Subject: driverless pallet stacker

Hello,

Our packing halls move and double-stack loaded pallets on every shift, and we cannot staff the nights. We want a driverless pallet stacker, an autonomous forklift, for our own halls and our sister sites: 200 a year.

It must lift 1,200 kg and set it down on another load up to 1,650 mm high, with the forks up there within 15 seconds. The pallets are plastic, 1,200 x 1,000 x 150 mm (ISO 6780), entered along their length. The fork openings run from 70 to 360 mm either side of the centre line, and the deck's underside is 115 mm above the floor. Our spare forks hang to ISO 2328 class 2A and must fit.

Stacks stand 400 mm apart, so the truck may be 1,800 mm wide. Our parking bays allow 2,000 mm in length. With a pallet just off the floor it must pass under a conveyor at 1,750 mm. Empty, it may weigh 1,400 kg, because it rides a goods lift with its load.

The floor is dry indoor concrete with joints, and with ramps of 5 per cent. We need 1.3 m/s empty, 0.9 m/s laden, and six hours of work between charges. Our docks give 48 V through sprung shoes, 40 mm proud, that meet the truck's end at 102 and 168 mm above the floor, with two pilot shoes at 135 mm. People walk in the same aisles, so ISO 3691-4 applies.

Build cost should stay under 26,000 euros each. A sheet-metal and machine shop will make it. We will spend 10,000 euros on tooling in all, which rules out press tools and moulds, and two fitters will do the assembly.

Please tell us what you propose.

Regards,
Head of site logistics

## Design

**What the load asks**

I allow 1,250 kg for the truck. Laden that is 2,450 kg, or 24.0 kN. To set a pallet on a 1,650 mm load, the fork tops must pass 1,650 + 115 = 1,765 mm. I take 2,000 mm, starting from 60 mm. The cases that size things are full load at full height, the laden ramp, an emergency stop, and a load 100 mm off centre.

**Design decisions**

1. **Carry the pallet between the wheels.** A counterbalanced truck 2,000 mm long has 850 mm of body behind 1,150 mm forks. With its front axle 115 mm behind the fork face, the load's moment is 1,200 x 0.715 = 858 kg·m. Even with 1,400 kg centred 700 mm behind the face, the truck answers with only 819, and it tips. So the body is a U that drives round the pallet and the stack below. The bay is 1,160 mm between walls and 1,136 between the pin ends that stand into it, which leaves 68 mm beside the pallet. No counterweight is needed.

2. **Fit a drive into a 181 mm leg.** A steered 230 x 75 mm wheel sweeps √(230² + 75²) = 242 mm. It would widen both legs and add two steering motors to the price. Two fixed wheels steer by their speed difference instead.
   - Each drive is in line: a frameless 1.5 kW motor in a turned aluminium housing, a 24:1 planetary wheel reducer, and a cast-iron hub with a bonded polyurethane tread. It measures 173 mm over its screw heads.
   - A laden 5% ramp takes 1.2 kN, plus 0.5 kN of rolling drag at 2%. That is 97 N·m per wheel against 108 rated. The 300 N·m peak stays under the reducer's 320.
   - At 3,000 rpm the truck makes 3,000/24 x π x 0.23 m = 90 m/min, or 1.5 m/s.

3. **Make the grip follow the payload.** With six wheels fixed rigidly, a dip would leave a tread hanging. A drive wheel on a plain spring would grip no harder laden than empty.
   - Each drive wheel therefore shares a rocker with a front caster. The pivot is 200 mm from the drive axle and 415 mm from the caster, so the tread takes 415/615, two thirds, of the pivot's load.
   - A tail spring, 40 N/mm pressed 30 mm, pushes the arm down with 1.2 kN, so that the empty truck grips too. I estimate 5.7 kN on both treads empty and 12.7 kN laden.
   - The 3-degree swing follows a 7% break in the floor. Two sprung casters carry the rear.

4. **Reach 2,000 mm from under 1,750.** The carriage's upper rollers sit 494 mm up with the forks down. A single-stage mast for even 1,765 mm would stand 1,705 + 494 = 2,199 mm high. Two stages with chains double a 970 mm ram stroke.
   - **Ram:** it lifts twice the load and carriage plus the inner stage, (2 x 1,370 + 105) x 9.81 = 27.9 kN. On a 50 mm bore that is 142 bar, and the relief opens at 190. The 45 mm rod is for buckling: if the whole 2,270 mm were rod it would hold 81 kN, against 37 kN at relief. Ball seats at both ends keep mast bending out of it.
   - **Chains:** 6.7 kN each against 66 kN.
   - **Rollers:** about 13 kN each against 48 kN.
   - **Uprights:** the roller couple, 9.4 kN·m over two 111 x 45 x 16 mm S355 channels, gives about 70 MPa.
   - **Side thrust:** adjustable bronze pads take it.

5. **Hold the mast at two heights.** Load and carriage overturn it with about 10 kN·m, which becomes about 9.5 kN at the floor plate and as much at the yoke, 1.06 m above. Both are 20 mm S355. They join 8 mm leg walls, 1,081 mm deep, that carry the load to the wheels.

6. **See and stop.** A slot between 262 and 336 mm runs round the body for the light bars and for two laser scanners at opposite corners. Four stop buttons and rubber safety edges join them on a safety controller. The edges stand 25 mm out, 11 ahead of the charging contacts. The spring brakes give 2 x 5 x 24/0.115 = 2.1 kN, which holds the laden truck on 8.7%. Two closed valves in series hold the load, and a hose-burst valve holds it if the hose fails.

7. **Supply and leads.** A 48 V, 150 Ah battery stands in the left leg and lifts straight out, 10 mm clear of the top rail. The electrical plate is in the right leg. Cables cross behind the mast through windows in the leg walls. The ram's hose bends at 100 mm. One 25 mm loom hangs free to the carriage.

**Bought parts**

Motors, brakes, reducers, treads, casters, rollers, bearings, chains, cylinder, power pack, forks, battery, drives, controllers, scanners and switches. At 200 a year none of these is worth making.

**Making**

- **Chassis, rockers, mast plates:** laser-cut S355 and S235, folded where needed, drilled and welded. There are no press tools. Large edges that hands meet are brushed by hand; small pieces are tumbled.
- **Posts, rails, ties, uprights:** sawn tube and channel.
- **Covers:** DC01, folded where needed, 2 mm thick; top covers and motor hatches are 3 mm.
- **Pins, shafts, sheaves, stubs, housings:** turned, with milling where a slot or flat needs it.
- **Wheel hubs:** sand-cast, as a pattern is cheap. The pocket has 2 degrees of draft and a 5 mm corner radius.
- **Fork bars, crosshead:** sawn and milled, the bars to the ISO hook profile.
- **Contacts:** brass bars on a phenolic plate.
- **Small families:** coiled rocker springs, cut EPDM seals, and FR4 boards, etched and populated.

**Assembly and service**

1. Weld the chassis, ream the pin holes in line, tap from jigs, and coat.
2. Build each rocker with its drive and caster on the bench. Jack it in, shim it and pin it.
3. Fit the rear casters and side skirts.
4. Build the mast with ram, carriage and chains. Crane it onto two dowels, shim it plumb and bolt it at foot and yoke.
5. Hang the forks and fit the backrest.
6. Fit power pack, electrics and battery, then the covers and hood.

For a wheel change, five screws from the bay and a plug in the safety edge's lead (not in the model yet) free a side skirt, a jack screw under the covers lifts the wheel, and the wheel comes off outward. A hatch in the bay opens to the motor, brake and encoder.

**Check against the brief**

- **1,200 kg:** met by calculation: with friction and line losses the ram rises on up to 168 bar, under the relief's 190; proof load to be tested.
- **Stack on 1,650 mm:** met. The pallet's feet reach 2,000 − 115 = 1,885 mm.
- **15 s:** 9.5 l/min moves the ram at 80 mm/s and the forks at 160, so full travel takes 12 s. To be tested laden.
- **Pallet and class 2A forks:** met. The blades lie 210 to 310 mm from the centre line. The carriage is 407 mm high over its two bars and starts 76 mm above the blades' underside, as class 2A asks.
- **Width 1,800, length 2,000:** met, 1,600 and 1,770 mm over the safety edges.
- **Passage at 1,750:** met, 1,590 mm with the pallet 50 mm off the floor.
- **1,400 kg:** met on the 1,250 kg estimate; to be weighed.
- **5% ramps:** met by calculation.
- **Speeds:** met, limited to 1.5 m/s empty and 1.0 laden.
- **Six hours:** to be tested. 7.2 kWh allows 1.2 kW on average.
- **Dock:** met, with contacts at 102, 135 and 168 mm. The shoes can be pressed 40 − 11 = 29 mm before the safety edge reaches the dock.
- **ISO 3691-4:** to be assessed. One point is already open: the scanners look out above 262 mm, over the standard's 200 mm test body for a person lying down. They must sit lower, or a lower sensor must join them, before release.
- **26,000 euros:** not costed. Fixed drive wheels, laser-cut parts and bought units serve it.
- **10,000 euros of tooling:** not costed. The hub pattern and the jigs draw on it most.
- **Two fitters for 200 a year:** not shown. The assembly hours per truck have to be worked out, then timed on the first one.

**Trade-offs I accept**

- Under the spring brakes alone, the empty truck's treads slide once friction falls below about 0.35 forward or 0.5 backward. The drives therefore brake first. A power loss takes their help away, so I set the scanners' stop fields from the stopping distance measured on the spring brakes alone, empty and laden, both ways and down the ramp. That measurement is still to be made, and the truck doesn't run among people before it. Longer fields may slow the truck in tight aisles.
- The loom has only 20 mm to spare at full lift.
- With a load 100 mm off centre, I estimate that the inner stage uses 2.4 of the 3 mm between the stages, so the thrust pads must be kept set.
- Brushing edges is bench labour on every truck.

design.py (build123d, millimetres) builds the pieces and their assembly, and ends with product, the parts list, where each made piece names the folder of its shop programs. Its other words: bodies: what moves as one, the first standing still; joins: how the copies of a body hold; joints: a tree, each at 0 in the pose drawn; stops: copies that meet at the end of a range; couples: gears, screws, belts and cables; rolls: how it runs on the floor; springs: their two ends; cables: drawn only; order: each copy with the way it comes from, and how far; show: about six seconds of the product at work; along: threaded on before the wire is fixed; carries: the load of its use; yearly: how many are made in a year; spec: the ratings, loads, sizes and flows of such a product; drives: what moves each axis; tools: tool points with their payload. Part 1 of 4:

FILE: design.py
"""U-shaped driverless pallet stacker, 1200 kg: two drive wheels on rockers, four casters, a two-stage chain mast."""

import math

from build123d import *


# ---------------------------------------------------------------- body: x across, y toward the forks
LENGTH, HALF, HEIGHT = 1720, 775, 1120
BAY, BAY_BACK = 580, 245  # half width and rear face of the load bay
REAR_R, NOSE_R = 65, 55
GROUND, DECK_Z, SHELF_Z = 36, 262, 336  # skirt's lower edge; floor and roof of the light slot
SKIRT_T, WALL_T, DECK_T, SHELF_T, WAIST_T, BAY_T = 6, 8, 8, 6, 4, 4
FLOOR_T, YOKE_T, PAD_T, LUG_T = 20, 20, 15, 25
PANEL_T, COVER_T = 2, 3
EDGE_BREAK = 0.25  # on the cut edges that a hand meets: brushed where a piece is too large to tumble
LEG = BAY + WALL_T  # where the room inside a leg begins
FLOOR_Z, SILL_Z, TOP_Z = GROUND + FLOOR_T, SHELF_Z + SHELF_T, HEIGHT - COVER_T
WAIST_X, WAIST_REAR, WAIST_NOSE, WAIST_R = 685, 90, 1630, 12
WELL_X, WELL_Y, WELL_R = 304, 105, 6  # recess for the mast
SKIRT_SEAM, SKIRT_GAP, PANEL_SEAMS = 140, 2, (175, 1585)
# Each side skirt is screwed on from the bay by its stays, and comes off outward to free the drive wheel
STAYS, STAY_D, STAY_HOLE = ((400, 220), (560, 70), (1175, 220), (1640, 220), (1640, 70)), 20, 12
STAY_L, LEG_EDGE = HALF - SKIRT_T - LEG, HALF - SKIRT_T - SKIRT_GAP
MOTOR_WAY, MOTOR_HATCH, MOTOR_HATCH_SCREWS = (180, 235), (240, 220), (210, 170)  # brake, encoder and motor come out into the bay
MOTOR_HATCH_Z = GROUND + MOTOR_HATCH[1] / 2
NOTCH_TOP, NOTCH_BASE, NOTCH_Z = 190, 240, 92  # the casters swing through these
TUBE, TUBE_WALL, TUBE_R = 40, 5, 10  # EN 10219 square tube
POST_X, POST_YS = HALF - PANEL_T - TUBE / 2, (140, 1620)
PANEL_SCREW_ZS, NOSE_SCREW_Y, NOSE_RETURN = (477, 671, 823, 1018), 1695, 40
FLANGE, PEG_X, PEG_YS = 30, 757, (400, 1360)  # side panel's folds and pegs
RAIL_SCREW_X, RAIL_SCREW_YS, TIE_SCREW_X, YOKE_SCREWS = 755, (300, 880, 1460), 620, ((345, 45), (345, 205))
COVER_SCREWS = [*((RAIL_SCREW_X, y) for y in RAIL_SCREW_YS), *((TIE_SCREW_X, y) for y in POST_YS), *YOKE_SCREWS]
STOP_BUTTONS, BUTTON_HOLE = ((690, 55), (690, 1675)), 22.5  # IEC 60947-5-1 panel hole
SIGNAL_AT = (665, 450)  # sounder on the left cover, antenna on the right
LIFTING_HOLES, LIFTING_HOLE = ((300, 1080), (1560, 1080)), 22  # y and z in each leg wall, for 16 mm shackle pins
HOOD_X, HOOD_Y, HOOD_Z, HOOD_ROOF = 302, 162, 1515, 106
HOOD_SCREW_Y, HOOD_SCREW_ZS, KEY_AT = 153, (1169, 1318, 1472), (58, 1220)
SCREEN_Z, SCREEN, SCREEN_BODY, SCREEN_SCREWS = 1292, (288, 218), (256, 186), (274, 160)
SWITCH_AT, FLAP_AT, HATCH, HATCH_SCREWS, HATCH_WINDOW = (-478, 775), (-172, 785), (86, 160), (68, 140), (52, 124)
BUTTON_ZS, ISOLATOR_Z, ISOLATOR_BODY, ISOLATOR_POLE = (10, 42), -34, (46, 46, 50), 11  # on the switch panel
CHARGE_Z, CHARGE_PLATE, CHARGE_T, CHARGE_SCREWS, CHARGE_WINDOW = 155, (310, 190), 6, (276, 140), (210, 146)
BAR_W, BAR_T, POWER_BAR, PILOT_BAR, POWER_ZS, PILOT_X, PILOT_Z = 20, 8, 196, 90, (102, 168), 53, 135
POWER_PITCH, PILOT_PITCH, DOCK_Z, DOCK_PITCH = 140, 50, 213, 64
WASHER = (6.4, 12, 1.6)  # ISO 7089 M6
TERMINAL_D, TERMINAL_L, TERMINAL_SPIGOT, TERMINAL_DEPTH = 16, 20, 10, 14  # posts behind the power bars
CABLE_LUG, CONICAL_WASHER = (3, 40, 12), (8.4, 18, 2)  # palm, reach and barrel; DIN 6796 M8
EDGE_T, EDGE_H, EDGE_ENDS, EDGE_LEAD_X = 25, 22, (SKIRT_SEAM, 1600), 625  # safety edges: 11 ahead of the contacts and the dock sensor
EDGE_Z, LIGHT_Z = GROUND + EDGE_H / 2, (DECK_Z + SHELF_Z) / 2
SIDE_LIGHT, REAR_LIGHT, LIGHT_H, LIGHT_T, REAR_LIGHT_LEAD = 1460, 1280, 64, 16, -545
LIGHT_SLOT = 7.5  # under its head, each screw of a light bar has 1.75 each way along the bar
SCANNER_X, SCANNER_YS, SCANNER_HEAD, SCANNER_SCREWS = 722, (50, 1674), 58, ((-45, -18), (-45, 18))
CABLE_NOTCH_YS, CABLE_NOTCH, SEAL_T = (130, 860, 1595), (60, 56), 3
RISER_X, RISER_Y, RISER_D = 540, 140, 64  # hose and charging leads
CROSS_WINDOW = (20, 95, 850, 1070)  # y and z of the cable window in each leg wall
FAN_Y, FAN_Z, FAN_PITCH, INLET_Y, INLET_Z, PACK_VENT = 520, 900, 105, 1560, 470, (520, 1020)

# ---------------------------------------------------------------- wheels
AXLE_Y, TYRE_D, TYRE_W, RIM_D = 860, 230, 75, 190
AXLE_Z = TYRE_D / 2
ARM_X, ARM_T, ARM_BORE, ARM_SWING = 668, 15, 100.2, 3
# Each swing arm is a rocker between a drive wheel and a front caster, so that the treads' grip follows the payload; a spring on its tail preloads the tread.
# The treads carry 12.7 of 24.0 kN laden and 5.7 of 12.2 kN empty; the swing follows a break in the floor of 7 per cent.
# The spring brakes give 2.1 kN: the empty truck's treads keep rolling down to a friction of 0.35 forward and 0.5 backward.
PIVOT_Y, STOP_Y, SPRING_Y = 200, 430, -200  # from the axle
SPRING_WIRE, SPRING_D, SPRING_COILS, SPRING_FREE, SPRING_L = 8, 60, 7.5, 155, 125  # 40 N/mm: 1.2 kN on a level floor, 0.4 and 2.0 at the stops
SEAT_D, SEAT_T, SEAT_PILOT, SEAT_STEM = 64, 8, (42, 16), (ARM_T, 7)
SPRING_X, SPRING_Z = ARM_X + ARM_T / 2, DECK_Z - DECK_T - SEAT_T - SPRING_L
PIN_D, BUSH_D, BUSH_L, BUSH_FLANGE = 25, 28, 20, (35, 1.5)  # PTFE-lined flanged bush, ISO 3547: 13 MPa laden
BOSS_D, BOSS_SHOULDER, BOSS_L = 45, 54, 144
PIVOT_SHIM, END_PLAY = (36, 3), 0.25  # a pack at each end, 1 to 5 thick, takes up the welded gap and sets the track
BOSS_X = LEG + PIVOT_SHIM[1] + END_PLAY + BUSH_FLANGE[1]
LUG_X = BOSS_X + BOSS_L + BUSH_FLANGE[1] + END_PLAY + PIVOT_SHIM[1]
RIB_Z, ARM_NECK = 195, 62  # ribs tie the lugs and the rear casters' pads to wall and deck; the arm swings under them
KEEPER, KEEPER_BITE, KEEPER_PITCH, PIN_STUB = (280, 30, 6), 4, 140, 12  # one bar lies in a slot of both pins, as in DIN 15058
KEEPER_AT = (AXLE_Y + (PIVOT_Y + STOP_Y) / 2, AXLE_Z + PIN_D / 2 - KEEPER_BITE + KEEPER[1] / 2)
PIN_L = LUG_X + LUG_T - BAY + PIN_STUB
# along a drive's own axis, outward from the arm's inner face
STATOR_D, ROTOR_BORE, STACK = 115, 60, (-33, -8)
HOUSING_D, HOUSING_END, DRIVE_FLANGE_D, DRIVE_FLANGE_T = 132, -44, 166, 10
DRIVE_PILOT, MOTOR_SPIGOT = 100, (50, 10)  # the motor centres in the reducer's own H7 recess, not in the arm
FRONT_BEARING, REAR_BEARING, B6804 = -3, -47, (20, 23.8, 32, 7)  # bore, inner ring, outside, width
BRAKE_FACE, BRAKE_L, CAP_SEAT, CAP_END, CAP_D, CAP_BORE, SOCKET_AT = -49, 16, -47.5, -77, 134, 100, -62.5
CAP_FLAT, CAP_COUNTERBORE, WAVE_SPRING = 65, (7.5, 7), (26, 31.5, 0.8)  # the gland's seat; bore, outside, fitted height
SHAFT_ENDS, SUN_D, BRAKE_HUB_D, BRAKE_HUB = (-63, 30), 14, 15, (24, -60, -48)  # the hub's outside and ends
CIRCLIP_GROOVE, CIRCLIP_T, CIRCLIP_PLAY = (14.3, 1.1), 1, 0.1  # DIN 471 15x1 keeps the brake's hub on the shaft
CIRCLIP_Z = BRAKE_HUB[1] - CIRCLIP_PLAY - CIRCLIP_GROOVE[1]
KEY, KEY_DEPTHS = 5, (3, 2.3)  # DIN 6885, in shaft and hub: 67 MPa at the motor's peak and under the brake
KEYS = {"Sun key": (SUN_D, 19, 20), "Brake key": (BRAKE_HUB_D, -54.5, 10)}  # shaft, middle, length
MAGNET, HOLDER_D, HOLDER_HEAD, HOLDER_STEM = (6, 2.5), 9.5, 4, 5  # magnetised across its diameter
RIM_AT, HUB_FACE, HUB_T, HUB_PILOT, HUB_PAD, HUB_RELIEF, HUB_POCKET = 18, 80, 8, 50, 54, 1, 86
HUB_CORNER = (HUB_POCKET - 2.2, HUB_FACE + HUB_RELIEF, 5)  # cast with 2 degrees of draft
DRIVE_PCD, CAP_PCD, BRAKE_PCD, WHEEL_PCD, LEAD_R = 148, 123, 74, 76, 46
ENCODER_BOARD, ENCODER_PITCH, ENCODER_GAP, BOARD_T = (46, 36), 34, 5, 1.6
RATIO, GLAND_THREAD = 24, (20, 1.5)  # cable glands, EN 60423
CASTER_XS, CASTER_YS, CASTER_WS = (686, 682), (275, 1475), (40, 32)  # rear, front
CASTER_D, CASTER_TRAIL, CASTER_H, CASTER_PITCH = 100, 30, 140, 110
CASTER_SPRING_H, ROCKER_PAD = RIB_Z - PAD_T - CASTER_H, 150  # the rear casters' spring housing; the front casters' pad
JACK_AT, JACK_L, JACK_GAP, JACK_NUT = (640, 1475), 150, 28, (16, 24, 13)  # screwed down, it lifts the drive wheel for towing

# ---------------------------------------------------------------- mast; heights with the forks right down
RISE, STROKE = 895, 970
LIFT = 2 * RISE
MAST_Y, CHANNEL, CHANNEL_FLANGE, CHANNEL_T = 185, 111, 45, 16
MAST_REAR, MAST_FRONT = MAST_Y - CHANNEL / 2, MAST_Y + CHANNEL / 2
OUTER_X, STAGE_STEP = 300, 48
INNER_X, CHEEK_X = OUTER_X - STAGE_STEP, OUTER_X - 2 * STAGE_STEP
FOOT_T, TIE_T, HEAD_T, CHEEK_T, DOUBLER_T = 15, 25, 20, 20, 12
FOOT_Z = FLOOR_Z + FOOT_T
INNER_Z, HEAD_Z = 75, 1505
INNER_TIE_T, INNER_TIE_ZS, INNER_TIE_ARCH = 20, (78, 114, 128, 168), (25, 58)  # it arches over the ram's port, and dips 7 clear of the anchors fully taken up
PROP_Y, PROP_Z, PROP_D = 29, 1240, 16  # a pin through both stages holds the raised mast for service
DOUBLER_H, LIMIT_AT, LIMIT_LEAD_Y, GROMMET_HOLE = 115, (208, 1470), 95, 9
FOOT_BOLTS = [(x, y) for x in (-140, 140) for y in (165, 215)]
FOOT_DOWELS, DOWEL = [(x, 150) for x in (-200, 200)], (12, 28)
YOKE_BOLTS, YOKE_HOLE, YOKE_WASHER = [(x, 60) for x in (-270, -150, 150, 270)], 22, (17, 40, 6)  # 3 each way to plumb the mast
HOOD_WAY, HOOD_WAY_D = (-208, 62), 50
WIRE_AT, WIRE_SCREWS = (208, 120), ((-15, -68), (15, -68))  # draw-wire encoder
ROLLER_ZS, CHEEK_ROLLER_ZS, ROLLER = (117, 494), (127, 494), (35, 50, 77.7, 28)  # 13 kN each at rated load, 690 MPa on the track
STUB_COLLAR, STUB_END, STUB_SPIGOT, STUB_BORE = (48, 2), 26, 44, 16
STUB_BEVEL = 10  # welded full from behind and dressed flush for the thrust pads: 33 MPa at rated load, two million lifts
CHEEK_CLEAR = 15  # the lowered carriage over the mast's foot: 1 per cent of chain wear
PAD_STEM, PAD_HEAD, PAD_PLAY, PAD_SCREW = (12, 14), (33, 4), 0.2, (10, 20)  # a screw sets each pad, from 1.8 in to 2.7 out
PAD_AT = STAGE_STEP - CHANNEL_T - PAD_PLAY - PAD_HEAD[1]
BORE, BARREL_D, ROD_D, BARREL_TOP, PISTON_Z, PISTON_H, PORT_Z = 50, 63, 45, 1290, 125, 50, 102
# The ram floats on a ball seat at each end: DIN 6319 for M20, a washer C on a seat D with a cone of 120 degrees
BALL_SEAT_D, SEAT_CONE, BALL_WASHER, BALL_R = 36, (23.2, 31, 7.5), (21, 6.3), 27  # the seat's bore, rim and height; the washer's bore and height
BALL_CENTRE = SEAT_CONE[2] - SEAT_CONE[1] / 2 * math.tan(math.radians(30)) + BALL_R / math.cos(math.radians(30))
BALL_SEAT_H = BALL_CENTRE - math.sqrt(BALL_R**2 - (BALL_WASHER[0] / 2) ** 2) + BALL_WASHER[1]
RAM_SPIGOT, RAM_SOCKET, RAM_SCREW_X, RAM_SHOULDER, RAM_FLOAT = 20.5, 23, 46, (10, 25), 0.5  # the screws at both ends leave it this play
RAM_ROOM = 46  # radius that the anchor plate and the carriage leave round it
PORT, PORT_FACE, NIPPLE = (16.66, 1.337), BARREL_D / 2 - 3, (16, 1.5, 40)  # G3/8 with spot face, ISO 1179; M16x1.5 hose nipple, ISO 8434
ELBOW, HOSE_R = (36, 62), 100  # reach of the hose's swept ends; its least bend, EN 853 DN6
RATED_BAR, RELIEF_BAR = 170, 190  # 1200 kg stands on 142, and rises on 154 to 168 with friction and line losses
SHEAVE_Z, CHAIN_X, SHEAVE_W, SHEAVE_D, SHEAVE_GROOVE, SHEAVE_RIB = 1438, 77, 38, 108, 24, 4  # the head plate, 3.7 over the chains, keeps them between the flanges
CROSSHEAD, CROSSHEAD_Z, ROD_SOCKET, ROD_SCREW_Z, CROSSHEAD_SCREW_X = (108, 60), 1370, 30, 16, 35
B6305 = (25, 36.6, 62, 17)
SHEAVE_BEARING_XS, AXLE_END = (CHAIN_X - SHEAVE_W / 2, CHAIN_X + SHEAVE_RIB / 2), CHAIN_X + SHEAVE_W / 2
PITCH, LINK_H, LINK_T, CHAIN_PIN = 15.875, 15, 2.45, 6  # leaf chain BL544, laced 4 x 4, ISO 4347
LINKS_REAR, LINKS_OVER, LINKS_FRONT, LINKS_END = 69, 11, 19, 11  # the end links never reach the sheave
CHAIN_R = PITCH / 2 / math.sin(math.pi / 2 / LINKS_OVER)
TREAD_D = 95.4
ANCHOR_D, ANCHOR_TOP, ANCHOR_HEAD, ANCHOR_L, ANCHOR_SLOT = 28, 8, 30, 120, (5.4, 10)  # from the pin; two slots and a tongue, ISO 4347 clevis
# Each anchor takes up 26: both together 3.4 per cent of the chain, or three pitches
SHIM = 2  # under the mast tie, set when the mast is plumbed
ANCHOR_PLATE_Z, ANCHOR_BAR_Z = TOP_Z + SHIM + TIE_T, 148
ANCHOR_BOLTS = [(x, y) for x in (-CHAIN_X, CHAIN_X) for y in (44, 80)]

# ---------------------------------------------------------------- carriage: ISO 2328 class 2A
FORK_X, FORK_W, FORK_T, FORK_L, FORK_Z, FORK_TOP, FORK_TIP, FORK_TAPER, FORK_HEEL = 260, 100, 40, 1150, 20, 540, 14, 620, 20
BAR_X, BAR_Y, FORK_BAR_T, FORK_BAR_H = 390, 300, 30, 100
CARRIAGE_H, HOOK_CLEAR, LIP, LIP_H, LIP_ANGLE = 407, 76, 16, 13, 20
LIP_SLOPE = math.tan(math.radians(LIP_ANGLE))
LIP_ROOT = FORK_BAR_T / 2 - LIP - LIP_H * LIP_SLOPE
NOTCH_XS = [s * (FORK_X + 40 * k) for s in (-1, 1) for k in range(-3, 3)]  # the forks lock from 380 to 780 over both
BAR_FACE = BAR_Y + FORK_BAR_T
FORK_FACE, BAR_LOW = BAR_FACE + FORK_T, FORK_Z + HOOK_CLEAR
BAR_HIGH = BAR_LOW + CARRIAGE_H
BAR_ZS = (BAR_LOW + FORK_BAR_H / 2, BAR_HIGH - FORK_BAR_H / 2)
HOOK_D, HOOK_H, LOCK_Y, LOCK_NOTCH = 29, 30, BAR_FACE - 12, (9, 8)
REST_X, REST_T, REST_W, REST_KNEES, REST_RAIL_Z, REST_TOP, REST_PITCH = 470, 8, 40, (535, 610), 622, 790, 235
REST_Y, LEAD_Z = BAR_Y + FORK_BAR_T / 2, 250
LOOM_X, LOOM_Z, LOOM_D, LOOM_BOX, LOOM_SCREW_PITCH, LOOM_SPIGOT = -468, 158, 25, (104, 60, 36), 76, 20
LOOM_GLAND, LOOM_ELBOW, LOOM_SLANT = (-334, 1076), (24, 26), 45  # x and z in the bay wall; its reach and drop; it points down and outward
LOOM_L, LOOP_R, LOOM_FALL = 1175, 76, (-545, 335)  # 20 to spare at full lift, and the loop hangs 48 over the floor with the forks down; the falling strand
LOOM_LEADS = ((-18, -4), (0, 0), (18, 4))
TIP_X, TIP_Z, TIP_SENSOR, TIP_POCKET = -38, 53, (8, 30), (50, 16)  # each sensor is sunk in its fork's tip
FORK_GROOVE = (7, 8)  # its lead is potted in a groove along the flank's middle
HOSE_HOLE, STILE_HOLE = 32, 22
PALLET, PALLET_Y, PALLET_DECK, LOAD_H, LID_H = (1000, 1200, 150), 1000, 35, 650, 100  # ISO 6780
SET_DOWN, BACK_OFF = (PALLET[2] - PALLET_DECK - FORK_Z - FORK_T) / 2 - RISE, 1400  # ram and travel that leave the pallet on the floor

# ---------------------------------------------------------------- electrics
# The battery stands ahead of the drive wheel, for grip, and is hoisted by its eyes between wall and top rail with 10 to spare
BATTERY, BATTERY_Y, BATTERY_EYES, POLE_XS, POLE_Y = (135, 540, 570), 1170, 360, (50, 82, 114), 935
BATTERY_SCREWS = [(BATTERY_Y + s * (BATTERY[1] / 2 + 13), z) for s in (-1, 1) for z in (400, 850)]
EAR_YS, EAR_ZS, PLATE_GAP, PLATE_T = (187, 813), (400, 750), 13, 4
PLATE_X = LEG + PLATE_GAP + PLATE_T
IO_AT, IO_BOARD, IO_GAP = (715, 470), (120, 90), 6
IO_HOLES = [(x, y) for x in (-54, 0, 54) for y in (-39, 39)]
IO_PLUG_XS, IO_PLUG_Y = (-44, -30, -10, 14, 30, 43, 53), -28
PACK_X, PACK_Y, PACK_Z, PACK_PITCH, PACK_TIES = 425, 155, 665, 82, (106, 106)
VALVE_XS, GAUGE_X, GAUGE_ZS, PACK_NIPPLE = (-42, 0), 42, (-16, 16), RISER_X - ELBOW[0] - PACK_X
EAR_T, EAR_W, SOCKET_H = 4, 14, 10
UNITS = {  # width, height, depth, sockets, screws
    "Computer": (170, 130, 55, 4, 4), "Safety controller": (190, 110, 55, 20, 2), "Radio switch": (120, 110, 35, 8, 2),
    "Pump controller": (155, 140, 55, 4, 4), "Converter": (150, 100, 40, 8, 2), "Servo drive": (120, 180, 55, 5, 4),
    "Fuse": (50, 110, 45, 2, 2), "Contactor": (70, 80, 60, 4, 2), "Bus block": (220, 70, 45, 12, 2), "Field box": (230, 70, 30, 22, 2),
    "Charge socket": (44, 60, 80, 0, 2), "Depth camera": (130, 40, 34, 0, 2)}
ON_PLATE = {"Computer": (300, 675), "Safety controller": (520, 675), "Radio switch": (720, 675), "Pump controller": (300, 470), "Converter": (520, 470)}
ON_BAY_WALL = {"Fuse-1": (-540, 960), "Contactor-1": (-455, 960), "Contactor-2": (-365, 960), "Bus block-1": (-445, 800), "Field box-1": (-445, 600)}
SERVO_AT = ((700, 580), (1000, 580))  # left, right

SIDES = (-1, 1)
CLEAR = {3: 3.4, 4: 4.5, 5: 5.5, 6: 6.6, 8: 9, 10: 11, 12: 13.5, 16: 17.5}  # ISO 273
COARSE = {3: 0.5, 4: 0.7, 5: 0.8, 6: 1, 8: 1.25, 10: 1.5, 12: 1.75, 16: 2}
UP, DOWN, LEFT, RIGHT, FORE, AFT = (0, 0, 1), (0, 0, -1), (-1, 0, 0), (1, 0, 0), (0, 1, 0), (0, -1, 0)
STAND, CUT = (Align.CENTER, Align.CENTER, Align.MIN), Mode.SUBTRACT


# ================================================================ patterns, sketches and features
def grid(pitch, centre=(0, 0)):
    return [(centre[0] + i * pitch[0] / 2, centre[1] + j * pitch[1] / 2) for i in SIDES for j in SIDES]


def ring(pcd, count, start=0):
    return [(pcd / 2 * math.cos(a), pcd / 2 * math.sin(a)) for a in (math.radians(start + 360 * k / count) for k in range(count))]


def both(half):
    """A whole outline from either half."""
    return [*half, *((-p[0], *p[1:]) for p in reversed(half))]


def ears(unit, centre=(0, 0)):
    """Screw holes of a bought unit."""
    w, h, _, _, screws = UNITS[unit]
    return grid((w - 30, h + EAR_W), centre) if screws == 4 else [(centre[0], centre[1] + s * (h + EAR_W) / 2) for s in SIDES]


def light_screws(length):
    return [k * length / 4 for k in (-1.5, -0.5, 0.5, 1.5)]


def outline(corners):
    """A sketch through corners (x, y) or (x, y, radius)."""
    with BuildSketch() as sketch:
        Polygon(*(c[:2] for c in corners), align=None)
        for x, y, radius in (c for c in corners if len(c) == 3):
            fillet(sketch.vertices().sort_by_distance((x, y, 0))[0], radius)
    return sketch.sketch


def folded(line, t):
    """Section of bent sheet: one face runs along the line (x, y, inner radius), the metal lies to its left."""
    points, near, far = [Vector(*p[:2]) for p in line], [], []
    ways = [(b - a).normalized() for a, b in zip(points, points[1:])]
    for k, p in enumerate(points):
        before, after = ways[max(k - 1, 0)], ways[min(k, len(ways) - 1)]
        q = p + Vector(-before.Y - after.Y, before.X + after.X) * (t / (1 + before.dot(after)))
        left = before.cross(after).Z > 0
        near.append((p.X, p.Y, *(r + t * left for r in line[k][2:])))
        far.append((q.X, q.Y, *(r + t * (not left) for r in line[k][2:])))
    return outline(near + far[::-1])


def section(corners):
    """Half section of a turned piece through corners (radius, z) or (radius, z, chamfer)."""
    points = []
    for k, corner in enumerate(corners):
        p = Vector(*corner[:2])
        sides = [Vector(*corners[j % len(corners)][:2]) for j in (k - 1, k + 1)]
        points += [p + (q - p).normalized() * corner[2] for q in sides] if len(corner) == 3 else [p]
    return Plane.XZ * outline([(p.X, p.Y) for p in points])


def holes(spots, d):
    """Round holes in the open sketch."""
    with Locations(*spots):
        Circle(d / 2, mode=CUT)


def window(centre, size, radius=0):
    """An opening in the open sketch."""
    with Locations(centre):
        RectangleRounded(*size, radius, mode=CUT) if radius else Rectangle(*size, mode=CUT)


def vents(*centres, mode=CUT):
    """Grilles in the open sketch, too narrow for a finger."""
    with Locations(*centres), GridLocations(18, 0, 5, 1):
        SlotOverall(96, 9, rotation=90, mode=mode)


def drill(plane, spots, d, depth):
    """Holes that go in against the plane's normal."""
    with Locations(plane), Locations(*spots):
        Cylinder(d / 2, depth, align=(Align.CENTER, Align.CENTER, Align.MAX), mode=CUT)


def tap(plane, spots, d, depth, pitch=None):
    """Blind threads, drilled three pitches deeper."""
    pitch = pitch or COARSE[d]
    core, floor = round(d - pitch, 1) / 2, depth + 3 * pitch
    with BuildPart() as tool:
        revolve(section([(0, 0), (d / 2, 0), (d / 2, -depth), (core, -depth), (core, -floor), (0, -floor - core * math.tan(math.radians(31)))]), Axis.Z)
    with Locations(plane), Locations(*spots):
        add(tool.part, mode=CUT)


def block(x, y, z, mode=Mode.ADD):
    """A box between two limits on each axis."""
    with Locations((sum(x) / 2, sum(y) / 2, sum(z) / 2)):
        Box(abs(x[1] - x[0]), abs(y[1] - y[0]), abs(z[1] - z[0]), mode=mode)


def post(d, z0, z1, at=(0, 0), plane=Plane.XY, mode=Mode.ADD):
    """A cylinder along the plane's normal."""
    with Locations(plane), Locations((*at, min(z0, z1))):
        Cylinder(d / 2, abs(z1 - z0), align=STAND, mode=mode)


def hexagon(across, z0, z1, mode=Mode.ADD):
    with BuildSketch(Plane.XY.offset(z0)) as sketch:
        RegularPolygon(across / 2, 6, major_radius=False)
    extrude(sketch.sketch, z1 - z0, mode=mode)


def break_edges(piece, size, sunk=()):
    """Breaks the square outside edges of a cut piece; of its round holes, only the diameters that are sunk. Size 0 leaves it as cut."""
    solid = piece.solid()
    rims = [(face, set(face.edges())) for face in solid.faces()]

    def sharp(edge):
        normals = [face.normal_at(edge @ 0.5) for face, rim in rims if edge in rim]
        wanted = not edge.is_closed or round(2 * edge.radius, 1) in sunk
        return wanted and abs(normals[0].dot(normals[-1])) < 0.01 and not solid.is_inside(edge @ 0.5 + (normals[0] - normals[-1]) * size)

    if size:
        chamfer(solid.edges().filter_by(sharp), size)


def square_tube():
    with BuildSketch() as sketch:
        RectangleRounded(TUBE, TUBE, TUBE_R)
        RectangleRounded(TUBE - 2 * TUBE_WALL, TUBE - 2 * TUBE_WALL, TUBE_R - TUBE_WALL, mode=CUT)
    return sketch.sketch


def channel():
    """Mast section, its back on x = 0."""
    h, w, t = CHANNEL / 2, CHANNEL_FLANGE, CHANNEL_T
    return outline([(0, -h), (w, -h), (w, t - h), (t, t - h), (t, h - t), (w, h - t), (w, h), (0, h)])


# ================================================================ chassis
def make_floor_plate(edge=EDGE_BREAK):
    with BuildPart() as p:
        with BuildSketch():
            add(outline(both([(BAY, SKIRT_T), (BAY, BAY_BACK)])))
            holes(FOOT_BOLTS, 16)
            holes(FOOT_DOWELS, DOWEL[0])
        extrude(amount=FLOOR_T)
        break_edges(p, edge, sunk=(16, DOWEL[0]))
    return p.part


def make_leg_wall(edge=EDGE_BREAK):
    y0, y1, z0, z1 = CROSS_WINDOW
    with BuildPart() as p:
        with BuildSketch(Plane.YZ):
            add(outline([(SKIRT_T, GROUND), (LENGTH, GROUND), (LENGTH, DECK_Z), (WAIST_NOSE, DECK_Z, 4), (WAIST_NOSE, SHELF_Z, 4), (LENGTH - 6, SHELF_Z),
                         (LENGTH - 6, TOP_Z), (SKIRT_T, TOP_Z), (SKIRT_T, SHELF_Z), (WAIST_REAR, SHELF_Z, 4), (WAIST_REAR, DECK_Z, 4), (SKIRT_T, DECK_Z)]))
            window(((y0 + y1) / 2, (z0 + z1) / 2), (y1 - y0, z1 - z0), 12)
            window((AXLE_Y, 0), (MOTOR_WAY[0], 2 * MOTOR_WAY[1]), 40)
            vents((FAN_Y, FAN_Z), (INLET_Y, INLET_Z))
            holes([(AXLE_Y + y, AXLE_Z) for y in (PIVOT_Y, STOP_Y)], PIN_D)
            holes([(y, z) for y in EAR_YS for z in EAR_ZS] + BATTERY_SCREWS, 8)
            holes([(KEEPER_AT[0] + s * KEEPER_PITCH / 2, KEEPER_AT[1]) for s in SIDES], 8)
            holes([(NOSE_SCREW_Y, z) for z in PANEL_SCREW_ZS[::3]] + grid(MOTOR_HATCH_SCREWS, (AXLE_Y, MOTOR_HATCH_Z)), 6)
            holes([spot for centre in SERVO_AT for spot in ears("Servo drive", centre)], 4)
            holes(STAYS, STAY_HOLE)
            holes(LIFTING_HOLES, LIFTING_HOLE)
            holes(grid((FAN_PITCH, FAN_PITCH), (FAN_Y, FAN_Z)), 4)
        extrude(amount=WALL_T)
        break_edges(p, edge, sunk=(4, 6, 8))
    return p.part


def make_bay_wall():
    with BuildPart() as p:
        extrude(folded(both([(BAY, BAY_BACK), (WELL_X, BAY_BACK, WELL_R), (WELL_X, WELL_Y, WELL_R)]), BAY_T), TOP_Z - YOKE_T - FLOOR_Z)
        front, back = Plane((0, BAY_BACK - BAY_T, -FLOOR_Z), RIGHT, AFT), Plane((0, WELL_Y - BAY_T, -FLOOR_Z), RIGHT, AFT)
        drill(front, [spot for name, centre in ON_BAY_WALL.items() for spot in ears(name[:-2], centre)], 4, BAY_T)
        drill(front, [(PACK_X + s * PACK_PITCH / 2, PACK_Z) for s in SIDES], CLEAR[10], BAY_T)
        drill(front, [LOOM_GLAND], GLAND_THREAD[0], BAY_T)
        drill(back, ears("Charge socket", FLAP_AT), 4, BAY_T)
        drill(back, [(0, PORT_Z)], HOSE_HOLE, BAY_T)
        with BuildSketch(front) as grilles:  # air rises past the power pack
            vents(PACK_VENT, (PACK_VENT[0], INLET_Z), mode=Mode.ADD)
        extrude(grilles.sketch, -BAY_T, mode=CUT)
    return p.part


def rear_floor(y0):
    """Outline of the plates that lie round the mast's recess."""
    x, y = WELL_X + BAY_T, BAY_BACK - BAY_T
    return outline(both([(BAY, y0), (BAY, y), (x, y, WELL_R), (x, WELL_Y - BAY_T, WELL_R + BAY_T)]))


def make_rear_deck():
    with BuildPart() as p:
        with BuildSketch():
            add(rear_floor(SKIRT_T))
            holes([(s * RISER_X, RISER_Y) for s in SIDES], RISER_D)
        extrude(amount=DECK_T)
    return p.part


def make_rear_shelf(edge=EDGE_BREAK):
    with BuildPart() as p:
        with BuildSketch():
            add(rear_floor(0))
            holes([(s * RISER_X, RISER_Y) for s in SIDES], RISER_D)
        extrude(amount=SHELF_T)
        break_edges(p, edge)
    return p.part


def leg_floor(corners):
    """A plate along a leg, with the cable notches against the wall."""
    with BuildSketch() as sketch:
        add(outline(corners))
        for y in CABLE_NOTCH_YS:
            window((LEG, y), (2 * CABLE_NOTCH[0], CABLE_NOTCH[1]), 12)
    return sketch.sketch


def make_leg_deck(edge=EDGE_BREAK):
    x, nose = HALF - SKIRT_T, LENGTH - SKIRT_T - SKIRT_GAP
    with BuildPart() as p:
        extrude(leg_floor([(LEG, SKIRT_T), (x, SKIRT_T, REAR_R - SKIRT_T), (x, SKIRT_SEAM - 10), (LEG_EDGE, SKIRT_SEAM), (LEG_EDGE, nose, NOSE_R - SKIRT_T), (LEG, nose)]), DECK_T)
        drill(Plane.XY.offset(DECK_T), [JACK_AT], CLEAR[16], DECK_T)
        drill(Plane.XY.offset(DECK_T), [(SPRING_X, AXLE_Y + SPRING_Y)], SEAT_STEM[0] + 0.4, DECK_T)
        break_edges(p, edge)
    return p.part


def lead_seal(x, d):
    """A rubber pad under a deck's notch that keeps the wheels' dust out; slit, so that it goes round its cable."""
    with BuildPart() as p:
        with BuildSketch():
            reach, half = LEG + CABLE_NOTCH[0] + 14, CABLE_NOTCH[1] / 2 + 14
            add(outline([(LEG, -half), (reach, -half, 8), (reach, half, 8), (LEG, half)]))
            holes([(x, 0)], d)
            window((LEG, 0), (2 * (x - LEG), 1))
        extrude(amount=SEAL_T)
    return p.part


def make_motor_lead_seal():
    return lead_seal(ARM_X + SOCKET_AT, 14)


def make_edge_lead_seal():
    return lead_seal(EDGE_LEAD_X, 5)


def make_leg_shelf(edge=EDGE_BREAK):
    with BuildPart() as p:
        with BuildSketch():
            add(leg_floor([(LEG, 0), (HALF, 0, REAR_R), (HALF, LENGTH, NOSE_R), (LEG, LENGTH)]))
            holes([(SCANNER_X, y) for y in SCANNER_YS], SCANNER_HEAD + 4)
            holes([(SCANNER_X + dx, y + dy) for y in SCANNER_YS for dx, dy in SCANNER_SCREWS], 5)
            holes([(PEG_X, y) for y in PEG_YS], 6)
            holes([JACK_AT], 40)  # for a socket wrench
        extrude(amount=SHELF_T)
        break_edges(p, edge)
    return p.part


def make_rear_skirt(edge=EDGE_BREAK):
    with BuildPart() as p:
        extrude(folded(both([(-HALF, SKIRT_SEAM), (-HALF, 0, REAR_R - SKIRT_T)]), SKIRT_T), DECK_Z - GROUND)
        face = Plane((0, 0, -GROUND), RIGHT, AFT)
        with BuildSketch(face), Locations((0, CHARGE_Z)):
            RectangleRounded(*CHARGE_WINDOW, 8)
        extrude(amount=-SKIRT_T, mode=CUT)
        drill(face, grid(CHARGE_SCREWS, (0, CHARGE_Z)), 6, SKIRT_T)
        drill(face, [(s * EDGE_LEAD_X, EDGE_Z) for s in SIDES], 8, SKIRT_T)
        break_edges(p, edge)
    return p.part


def make_right_skirt(edge=EDGE_BREAK):
    with BuildPart() as p:
        extrude(folded([(HALF, SKIRT_SEAM + SKIRT_GAP), (HALF, LENGTH, NOSE_R - SKIRT_T), (LEG + SKIRT_GAP, LENGTH)], SKIRT_T), DECK_Z - GROUND)
        with BuildSketch(Plane.YZ.offset(HALF)), Locations(*((y, 0) for y in CASTER_YS)):
            add(outline(both([(NOTCH_BASE / 2, 0), (NOTCH_TOP / 2, NOTCH_Z - GROUND, 12)])))
        extrude(amount=-SKIRT_T, mode=CUT)
        drill(Plane((0, LENGTH - SKIRT_T, -GROUND), RIGHT, AFT), [(EDGE_LEAD_X, EDGE_Z)], 8, SKIRT_T)
        break_edges(p, edge)
    return p.part


def make_left_skirt(edge=EDGE_BREAK):
    with BuildPart() as p:
        add(make_right_skirt(edge))
        mirror(about=Plane.YZ, mode=Mode.REPLACE)
    return p.part


def make_skirt_stay():
    with BuildPart() as p:
        post(STAY_D, -STAY_L, 0)
        tap(Plane.XY, [(0, 0)], 10, 20)
    return p.part


def make_motor_hatch():
    with BuildPart() as p:
        with BuildSketch():
            RectangleRounded(*MOTOR_HATCH, 10)
            holes(grid(MOTOR_HATCH_SCREWS), CLEAR[6])
        extrude(amount=COVER_T)
    return p.part


def make_leg_waist():
    half = (WAIST_NOSE - WAIST_REAR) / 2
    with BuildPart() as p:
        extrude(folded([(LEG, -half), (WAIST_X, -half, WAIST_R), (WAIST_X, half, WAIST_R), (LEG, half)], WAIST_T), (SHELF_Z - DECK_Z) / 2, both=True)
        drill(Plane.YZ.offset(WAIST_X), [(y, 0) for y in light_screws(SIDE_LIGHT)], 4, WAIST_T)
        drill(Plane.YZ.offset(WAIST_X), [(0, 0)], 10, WAIST_T)
    return p.part


def make_rear_waist():
    with BuildPart() as p:
        with BuildSketch(Plane.XZ):
            Rectangle(2 * BAY, SHELF_Z - DECK_Z)
            holes([(x, 0) for x in light_screws(REAR_LIGHT)], 4)
            holes([(REAR_LIGHT_LEAD, 0)], 10)
        extrude(amount=-WAIST_T)
    return p.part


def make_yoke():
    with BuildPart() as p:
        with BuildSketch():
            add(outline(both([(BAY, SKIRT_T), (BAY, BAY_BACK), (WELL_X, BAY_BACK, 10), (WELL_X, WELL_Y, 6)])))
            holes(YOKE_BOLTS, 16)
            holes([HOOD_WAY], HOOD_WAY_D)
        extrude(amount=-YOKE_T)
        tap(Plane.XY, [(s * x, y) for s in SIDES for x, y in YOKE_SCREWS], 5, 11)
    return p.part


def make_caster_pad():
    with BuildPart() as p:
        with BuildSketch():
            add(outline([(LEG, -85), (LEG_EDGE, -85), (LEG_EDGE, 85), (LEG, 85)]))
            holes(grid((CASTER_PITCH, CASTER_PITCH), (CASTER_XS[0], 0)), 10)
        extrude(amount=PAD_T)
    return p.part


def make_pin_lug():
    top = DECK_Z - DECK_T - AXLE_Z
    with BuildPart() as p:
        with BuildSketch(Plane.YZ):
            add(outline(both([(35, -35, 25), (35, top)])))
            holes([(0, 0)], PIN_D)
        extrude(amount=LUG_T)
    return p.part


def make_leg_rib():  # its corner clears the seam of wall and deck
    top = DECK_Z - DECK_T
    with BuildPart() as p:
        extrude(Plane.XZ * outline([(LEG, RIB_Z), (LUG_X, RIB_Z), (LUG_X, top), (LEG + 10, top), (LEG, top - 10)]), PAD_T / 2, both=True)
    return p.part


def make_post():
    with BuildPart() as p:
        extrude(square_tube(), TOP_Z - SILL_Z)
        drill(Plane.YZ.offset(TUBE / 2), [(0, z - SILL_Z) for z in PANEL_SCREW_ZS], 5, TUBE_WALL)
    return p.part


def make_top_rail():
    with BuildPart() as p:
        extrude(Plane.XZ * square_tube(), (POST_YS[1] - POST_YS[0] - TUBE) / 2, both=True)
        drill(Plane.XY.offset(TUBE / 2), [(RAIL_SCREW_X - POST_X, y - sum(POST_YS) / 2) for y in RAIL_SCREW_YS], 5, TUBE_WALL)
    return p.part


def make_top_tie():
    with BuildPart() as p:
        extrude(Plane.YZ * square_tube(), POST_X - TUBE / 2 - LEG)
        drill(Plane.XY.offset(TUBE / 2), [(TIE_SCREW_X - LEG, 0)], 5, TUBE_WALL)
    return p.part


# ================================================================ covers
def make_rear_panel(edge=EDGE_BREAK):
    with BuildPart() as p:
        extrude(folded(both([(-HALF, PANEL_SEAMS[0]), (-HALF, 0, REAR_R - PANEL_T)]), PANEL_T), TOP_Z - SILL_Z)
        drill(Plane.YZ.offset(HALF), [(POST_YS[0], z - SILL_Z) for z in PANEL_SCREW_ZS], CLEAR[6], 2 * HALF)  # M5, with room for the welded posts
        face = Plane((0, 0, -SILL_Z), RIGHT, AFT)
        with BuildSketch(face), Locations(SWITCH_AT, FLAP_AT):
            RectangleRounded(*HATCH_WINDOW, 6)
        extrude(amount=-PANEL_T, mode=CUT)
        drill(face, grid(HATCH_SCREWS, SWITCH_AT) + grid(HATCH_SCREWS, FLAP_AT), 5.4, PANEL_T)  # M4 clinch nuts
        break_edges(p, edge)
    return p.part


def make_side_panel(edge=EDGE_BREAK):
    height, middle = TOP_Z - SILL_Z, sum(PANEL_SEAMS) / 2
    with BuildPart() as p:
        profile = folded([(HALF - FLANGE, 0), (HALF, 0, PANEL_T), (HALF, height, PANEL_T), (HALF - FLANGE, height)], PANEL_T)
        extrude(Plane.XZ * profile, (PANEL_SEAMS[1] - PANEL_SEAMS[0]) / 2 - 2, both=True)
        drill(Plane.XY.offset(height), [(RAIL_SCREW_X, y - middle) for y in RAIL_SCREW_YS], CLEAR[8], PANEL_T)
        drill(Plane.XY.offset(PANEL_T), [(PEG_X, y - middle) for y in PEG_YS], 10.5, PANEL_T)
        break_edges(p, edge)
    return p.part


def make_right_nose(edge=EDGE_BREAK):
    x = BAY - PANEL_T
    with BuildPart() as p:
        extrude(folded([(HALF, PANEL_SEAMS[1]), (HALF, LENGTH, NOSE_R - PANEL_T), (x, LENGTH, PANEL_T), (x, LENGTH - NOSE_RETURN)], PANEL_T), TOP_Z - SILL_Z)
        drill(Plane.YZ.offset(HALF), [(POST_YS[1], z - SILL_Z) for z in PANEL_SCREW_ZS], CLEAR[6], PANEL_T)
        drill(Plane.YZ.offset(BAY), [(NOSE_SCREW_Y, z - SILL_Z) for z in PANEL_SCREW_ZS[::3]], CLEAR[6], PANEL_T)
        break_edges(p, edge)
    return p.part


def make_left_nose(edge=EDGE_BREAK):
    with BuildPart() as p:
        add(make_right_nose(edge))
        mirror(about=Plane.YZ, mode=Mode.REPLACE)
    return p.part


def make_top_cover(edge=EDGE_BREAK):
    x, y = BAY - PANEL_T, BAY_BACK + 2
    with BuildPart() as p:
        with BuildSketch():
            add(outline([(WELL_X, 0), (HALF, 0, REAR_R), (HALF, LENGTH, NOSE_R), (x, LENGTH, 4), (x, y, 6), (WELL_X, y, 10)]))
            holes(COVER_SCREWS, CLEAR[6])  # M5, tapped from one jig after welding
            holes([*STOP_BUTTONS, SIGNAL_AT], BUTTON_HOLE)
        extrude(amount=COVER_T)
        break_edges(p, edge)
    return p.part


def make_hood(edge=EDGE_BREAK):
    relief, roof = 7, HOOD_X - PANEL_T - 0.5
    with BuildPart() as p:
        walls = folded(both([(-HOOD_X, HOOD_Y), (-HOOD_X, 0, PANEL_T)]), PANEL_T)
        extrude(Plane.XY.offset(HEIGHT) * walls, HOOD_Z - HEIGHT)
        block((-HOOD_X, HOOD_X), (0, relief), (HOOD_Z - relief, HOOD_Z), CUT)
        extrude(Plane.YZ * folded([(relief, HOOD_Z), (0, HOOD_Z, PANEL_T), (0, HOOD_Z - relief)], PANEL_T), HOOD_X - relief, both=True)
        block((-roof, roof), (relief, HOOD_ROOF), (HOOD_Z - PANEL_T, HOOD_Z))
        with BuildSketch(Plane.XZ), Locations((0, SCREEN_Z)):
            RectangleRounded(SCREEN_BODY[0] + 2, SCREEN_BODY[1] + 2, 2)
        extrude(amount=-PANEL_T, mode=CUT)
        drill(Plane.XZ, grid(SCREEN_SCREWS, (0, SCREEN_Z)), CLEAR[4], PANEL_T)
        drill(Plane.YZ.offset(HOOD_X), [(HOOD_SCREW_Y, z) for z in HOOD_SCREW_ZS], CLEAR[6], 2 * HOOD_X)
        drill(Plane.YZ.offset(HOOD_X), [(LIMIT_LEAD_Y, LIMIT_AT[1])], GROMMET_HOLE, 2 * HOOD_X)
        drill(Plane.YZ.offset(PANEL_T - HOOD_X), [KEY_AT], BUTTON_HOLE, PANEL_T)
        break_edges(p, edge)
    return p.part


def make_flap():
    with BuildPart() as p:
        with BuildSketch():
            RectangleRounded(*HATCH, 6)
            holes(grid(HATCH_SCREWS), CLEAR[4])
        extrude(amount=PANEL_T)
    return p.part


def make_switch_panel():
    with BuildPart() as p:
        add(make_flap())
        drill(Plane.XY.offset(PANEL_T), [(0, z) for z in (*BUTTON_ZS, ISOLATOR_Z)], BUTTON_HOLE, PANEL_T)
    return p.part


CONTACT_SCREWS = [*((s * POWER_PITCH / 2, z) for z in POWER_ZS for s in SIDES), *((x * PILOT_X + s * PILOT_PITCH / 2, PILOT_Z) for x in SIDES for s in SIDES)]


def make_contact_plate():
    with BuildPart() as p:
        with BuildSketch():
            RectangleRounded(*CHARGE_PLATE, 8)
            holes(grid(CHARGE_SCREWS) + [(x, z - CHARGE_Z) for x, z in CONTACT_SCREWS], CLEAR[6])
            holes([(s * DOCK_PITCH / 2, DOCK_Z - CHARGE_Z) for s in SIDES], CLEAR[6])
            holes([(0, DOCK_Z - CHARGE_Z)], 10)
            holes([(0, z - CHARGE_Z) for z in POWER_ZS], TERMINAL_D + 1)
        extrude(amount=CHARGE_T)
    return p.part


def contact_bar(length, pitch):
    with BuildPart() as p:
        Box(length, BAR_W, BAR_T, align=STAND)
        drill(Plane.XY.offset(BAR_T), [(s * pitch / 2, 0) for s in SIDES], 6, BAR_T)
    return p.part


def make_power_contact():
    with BuildPart() as p:
        add(contact_bar(POWER_BAR, POWER_PITCH))
        drill(Plane.XY.offset(BAR_T), [(0, 0)], TERMINAL_SPIGOT, BAR_T)
    return p.part


def make_terminal_post():  # brazed into its bar, so that the cable lug is clamped on brass alone
    r = TERMINAL_SPIGOT / 2 - 0.05
    with BuildPart() as p:
        revolve(section([(0, -TERMINAL_L), (TERMINAL_D / 2, -TERMINAL_L, 0.3), (TERMINAL_D / 2, 0), (r, 0), (r, BAR_T - 0.5, 0.5), (0, BAR_T - 0.5)]), Axis.Z)
        tap(Plane((0, 0, -TERMINAL_L), RIGHT, DOWN), [(0, 0)], 8, TERMINAL_DEPTH)
    return p.part


def make_pilot_contact():
    return contact_bar(PILOT_BAR, PILOT_PITCH)

def make_electrical_plate():
    with BuildPart() as p:
        with BuildSketch(Plane.YZ):
            with Locations((sum(EAR_YS) / 2, sum(EAR_ZS) / 2)):
                RectangleRounded(EAR_YS[1] - EAR_YS[0] + 30, EAR_ZS[1] - EAR_ZS[0] + 60, 8)
            holes([(y, z) for y in EAR_YS for z in EAR_ZS], CLEAR[8])
            holes([spot for name, centre in ON_PLATE.items() for spot in ears(name, centre)], 4)
            holes([(IO_AT[0] + x, IO_AT[1] + y) for x, y in IO_HOLES], 3)
        extrude(amount=-PLATE_T)
    return p.part


def make_io_board():
    with BuildPart() as p:
        with BuildSketch():
            Rectangle(*IO_BOARD)
            holes(IO_HOLES, 3.2)
        extrude(amount=BOARD_T)
    return p.part


# ================================================================ wheel drive
*PHASE_LEADS, HALL_LEAD = [(LEAD_R * math.sin(a), LEAD_R * math.cos(a)) for a in map(math.radians, (-9, 0, 9, 18))]
LEAD_HOLES = (5.5, 3)


def make_swing_arm(edge=EDGE_BREAK):
    pad, caster, reach = CASTER_H + PAD_T - AXLE_Z, CASTER_YS[1] - AXLE_Y, STOP_Y - PIVOT_Y
    slot = ARM_SWING - math.degrees(1 / reach)  # the slot is 2 wider than the stop pin
    tail, seat = SPRING_Y - 35, SPRING_Z - SEAT_T - AXLE_Z
    with BuildPart() as p:
        with BuildSketch(Plane.YZ):
            add(outline([(tail, -50, 15), (-115, -50, 60), (-45, -85, 70), (45, -85, 70), (115, -55, 60), (STOP_Y + 40, -55, 30), (caster - 100, pad, 15), (caster + 65, pad),
                         (caster + 65, pad + 30, 15), (caster - 85, 85, 60), (STOP_Y + 35, ARM_NECK, 60), (115, ARM_NECK, 60), (45, 85, 70), (-55, 85, 70), (-140, seat, 30), (tail, seat)]))
            window((SPRING_Y, seat), (SEAT_STEM[0] + 0.4, 2 * SEAT_STEM[1] + 8), 3)
            holes([(0, 0)], ARM_BORE)
            holes(ring(DRIVE_PCD, 6), CLEAR[8])
            holes([(PIVOT_Y, 0)], BOSS_D + 0.4)
            with BuildLine(mode=Mode.PRIVATE):
                travel = CenterArc((PIVOT_Y, 0), reach, -slot, 2 * slot)
            SlotArc(travel, PIN_D + 2, mode=CUT)
        extrude(amount=ARM_T)
        break_edges(p, edge)
    return p.part


def arm_boss(bore):
    """Its shoulder stops on the arm's inner face; the lead-ins keep 0.8 when it is reamed to size."""
    shoulder, lead = ARM_X - BOSS_X, (BUSH_D - bore) / 2 + 0.8
    with BuildPart() as p:
        revolve(section([(bore / 2, 0, lead), (BOSS_SHOULDER / 2, 0, 1), (BOSS_SHOULDER / 2, shoulder), (BOSS_D / 2, shoulder), (BOSS_D / 2, BOSS_L, 1), (bore / 2, BOSS_L, lead)]), Axis.Z)
    return p.part


def make_arm_boss():
    return arm_boss(BUSH_D)


def make_pivot_pin():  # its end is tapped for a puller
    r, slot = PIN_D / 2 - 0.03, PIN_STUB - KEEPER[2]
    with BuildPart() as p:
        revolve(section([(0, 0), (r, 0, 1), (r, PIN_L, 1.5), (0, PIN_L)]), Axis.Z)
        block((-PIN_D, PIN_D), (PIN_D / 2 - KEEPER_BITE, PIN_D), (slot - 0.2, PIN_STUB + 0.2), CUT)
        tap(Plane((0, 0, 0), RIGHT, DOWN), [(0, 0)], 8, 16)
    return p.part


def make_pin_keeper():
    with BuildPart() as p:
        with BuildSketch():
            RectangleRounded(*KEEPER[:2], 5)
            holes([(s * KEEPER_PITCH / 2, 0) for s in SIDES], CLEAR[8])
        extrude(amount=KEEPER[2])
    return p.part


def make_spring_seat():  # the spring bears on z = 0; the stem locates it in the deck or the arm
    (pilot, high), (stem, deep) = SEAT_PILOT, SEAT_STEM
    with BuildPart() as p:
        revolve(section([(0, -SEAT_T - deep), (stem / 2, -SEAT_T - deep, 1), (stem / 2, -SEAT_T), (SEAT_D / 2, -SEAT_T), (SEAT_D / 2, 0, 0.5), (pilot / 2, 0), (pilot / 2, high, 4), (0, high)]), Axis.Z)
    return p.part


def make_rocker_spring():
    with BuildPart() as p:
        post(SPRING_D, 0, SPRING_L)
        post(SPRING_D - 2 * SPRING_WIRE, 0, SPRING_L, mode=CUT)
    return p.part


def make_rocker_pad():
    with BuildPart() as p:
        with BuildSketch():
            RectangleRounded(ROCKER_PAD, ROCKER_PAD, 12)
            holes(grid((CASTER_PITCH, CASTER_PITCH)), 10)
        extrude(amount=PAD_T)
    return p.part


def make_motor_housing():  # both bearing seats are H7: only the turning inner rings are pressed
    seat, pilot, bore, lip = B6804[2] / 2 + 0.01, DRIVE_PILOT / 2 - 0.1, STATOR_D / 2 + 0.02, FRONT_BEARING + B6804[3]
    spigot, nose = MOTOR_SPIGOT[0] / 2 - 0.025, MOTOR_SPIGOT[1]
    with BuildPart() as p:
        revolve(section([(bore, HOUSING_END, 0.5), (HOUSING_D / 2, HOUSING_END, 0.5), (HOUSING_D / 2, -DRIVE_FLANGE_T), (DRIVE_FLANGE_D / 2, -DRIVE_FLANGE_T, 0.5),
                         (DRIVE_FLANGE_D / 2, 0, 0.5), (pilot, 0), (pilot, lip + 2, 0.8), (spigot, lip + 2), (spigot, nose, 0.5), (seat, nose), (seat, lip + 2),
                         (seat - 2, lip + 2), (seat - 2, lip), (seat, lip), (seat, FRONT_BEARING, 0.4), (bore - 2, FRONT_BEARING), (bore - 2, STACK[1]), (bore, STACK[1])]), Axis.Z)
        drill(Plane.XY, ring(DRIVE_PCD, 6), CLEAR[8], DRIVE_FLANGE_T)
        tap(Plane((0, 0, HOUSING_END), RIGHT, DOWN), ring(CAP_PCD, 4, 45), 4, 11)
    return p.part


def make_end_shield():
    seat, face, lip = B6804[2] / 2 + 0.01, REAR_BEARING + B6804[3], REAR_BEARING - WAVE_SPRING[2]  # the bearing slides against a wave spring
    with BuildPart() as p:
        revolve(section([(seat - 2, BRAKE_FACE), (CAP_BORE / 2 - 0.05, BRAKE_FACE, 0.4), (CAP_BORE / 2 - 0.05, CAP_SEAT), (HOUSING_D / 2, CAP_SEAT), (HOUSING_D / 2, HOUSING_END),
                         (STATOR_D / 2, HOUSING_END), (STATOR_D / 2, face, 0.5), (seat, face, 0.4), (seat, lip), (seat - 2, lip)]), Axis.Z)
        inside = Plane.XY.offset(face)
        drill(inside, ring(CAP_PCD, 4, 45), CLEAR[4], face - BRAKE_FACE)
        drill(inside, ring(BRAKE_PCD, 3, 30), 4, face - BRAKE_FACE)
        drill(inside, PHASE_LEADS, LEAD_HOLES[0], face - BRAKE_FACE)
        drill(inside, [HALL_LEAD], LEAD_HOLES[1], face - BRAKE_FACE)
    return p.part


def make_motor_cap():  # the gland stands on a flat, far enough out for the cores to bend toward the stator
    with BuildPart() as p:
        revolve(section([(0, CAP_END), (CAP_D / 2, CAP_END, 0.5), (CAP_D / 2, CAP_SEAT, 0.5), (CAP_BORE / 2, CAP_SEAT, 0.4), (CAP_BORE / 2, CAP_END + 2.5), (0, CAP_END + 2.5)]), Axis.Z)
        block((-CAP_D, CAP_D), (CAP_FLAT, CAP_D), (CAP_END, CAP_SEAT), CUT)
        drill(Plane.XY.offset(CAP_SEAT), ring(CAP_PCD, 4, 45), CLEAR[4], CAP_SEAT - CAP_END)
        drill(Plane((0, 0, CAP_END), RIGHT, DOWN), ring(CAP_PCD, 4, 45), *CAP_COUNTERBORE)
        drill(Plane((0, CAP_FLAT, SOCKET_AT), RIGHT, FORE), [(0, 0)], GLAND_THREAD[0], 20)
    return p.part


def make_rotor_shaft():
    (z0, z1), journal, hub = SHAFT_ENDS, B6804[0] / 2 + 0.005, ROTOR_BORE / 2 - 0.02
    rear, front, sun, brake = REAR_BEARING + B6804[3], FRONT_BEARING, SUN_D / 2 - 0.015, BRAKE_HUB_D / 2 - 0.015
    with BuildPart() as p:
        revolve(section([(0, z0), (brake, z0, 0.5), (brake, BRAKE_HUB[2]), (journal, BRAKE_HUB[2], 0.5), (journal, rear), (11.5, rear), (11.5, STACK[0] - 1),
                         (hub, STACK[0] - 1, 0.5), (hub, STACK[1]), (hub + 2, STACK[1]), (hub + 2, STACK[1] + 2), (11.5, STACK[1] + 2), (11.5, front), (journal, front),
                         (journal, front + 8, 0.5), (sun, front + 8), (sun, z1, 0.5), (0, z1)]), Axis.Z)
        with BuildSketch(Plane.XY.offset(CIRCLIP_Z)):
            Circle(BRAKE_HUB_D / 2)
            holes([(0, 0)], CIRCLIP_GROOVE[0])
        extrude(amount=CIRCLIP_GROOVE[1], mode=CUT)
        post(MAGNET[0], z0, z0 + HOLDER_STEM + 0.5, mode=CUT)
        for d, middle, length in KEYS.values():
            with BuildSketch(Plane.ZX.offset(d / 2)), Locations((middle, 0)):
                SlotOverall(length, KEY)
            extrude(amount=-KEY_DEPTHS[0], mode=CUT)
    return p.part


def make_magnet_holder():  # brass keeps the steel shaft from shorting the magnet's field
    r, seat, head = MAGNET[0] / 2 - 0.03, MAGNET[0] / 2 + 0.025, HOLDER_D / 2  # the brake's hub slides over it
    with BuildPart() as p:
        revolve(section([(0, MAGNET[1] - HOLDER_HEAD), (seat, MAGNET[1] - HOLDER_HEAD), (seat, -HOLDER_HEAD), (head, -HOLDER_HEAD, 0.3), (head, 0), (r, 0), (r, HOLDER_STEM, 0.5),
                         (0, HOLDER_STEM)]), Axis.Z)
    return p.part


def make_wheel_hub():
    r, end = RIM_D / 2 - 0.05, RIM_AT + TYRE_W  # room for the tread's bonding coat
    with BuildPart() as p:
        revolve(section([(HUB_POCKET, RIM_AT), (r, RIM_AT, 1), (r, end, 1), (HUB_POCKET, end, 1), (HUB_POCKET, HUB_FACE + HUB_T), (HUB_PILOT / 2, HUB_FACE + HUB_T),
                         (HUB_PILOT / 2, HUB_FACE, 0.5), (HUB_PAD, HUB_FACE), (HUB_PAD, HUB_CORNER[1]), HUB_CORNER[:2]]), Axis.Z)
        fillet([edge for edge in p.edges().filter_by(GeomType.CIRCLE) if abs(edge.radius - HUB_CORNER[0]) < 0.01], HUB_CORNER[2])
        drill(Plane.XY.offset(HUB_FACE + HUB_T), ring(WHEEL_PCD, 6), CLEAR[8], HUB_T)
    return p.part


def make_encoder_board():
    with BuildPart() as p:
        with BuildSketch():
            Rectangle(*ENCODER_BOARD)
            holes([(s * ENCODER_PITCH / 2, 0) for s in SIDES], 3.2)
        extrude(amount=BOARD_T)
    return p.part


# ================================================================ mast
def make_mast_foot():
    with BuildPart() as p:
        with BuildSketch():
            add(outline(both([(OUTER_X, WELL_Y + 3, 6), (OUTER_X, BAY_BACK, 6)])))
            holes(FOOT_BOLTS, CLEAR[16])
            holes(FOOT_DOWELS, DOWEL[0] + 0.3)
            holes([(0, MAST_Y)], RAM_SOCKET)
            holes([(s * RAM_SCREW_X, MAST_Y) for s in SIDES], 8)
        extrude(amount=FOOT_T)
    return p.part


def make_left_upright():
    with BuildPart() as p:
        extrude(channel(), HOOD_Z - FOOT_Z)
        chamfer(p.edges().group_by(Axis.Z)[-1], EDGE_BREAK)
        web = Plane((CHANNEL_T, -MAST_Y, -FOOT_Z), FORE, RIGHT)
        drill(web, [(HOOD_SCREW_Y, z) for z in HOOD_SCREW_ZS], 6, CHANNEL_T)
        drill(web, [LIMIT_AT], 14, CHANNEL_T)
    return p.part


def make_right_upright():
    with BuildPart() as p:
        add(make_left_upright())
        mirror(about=Plane.XZ, mode=Mode.REPLACE)
        drill(Plane.YZ.offset(CHANNEL_T), [(-PROP_Y, PROP_Z - FOOT_Z)], PROP_D, CHANNEL_T)
    return p.part


def make_mast_tie():
    x, ear = OUTER_X - 2, OUTER_X - CHANNEL_FLANGE
    with BuildPart() as p:
        with BuildSketch():
            add(outline(both([(x, 15, 10), (x, MAST_REAR), (ear, MAST_REAR), (ear, WELL_Y - 1, 4)])))
            holes(YOKE_BOLTS, YOKE_HOLE)
            holes(ANCHOR_BOLTS, 16)
            holes([HOOD_WAY], HOOD_WAY_D)
        extrude(amount=TIE_T)
        tap(Plane.XY.offset(TIE_T), [(WIRE_AT[0] + dx, WIRE_AT[1] + dy) for dx, dy in WIRE_SCREWS], 5, 8)
    return p.part
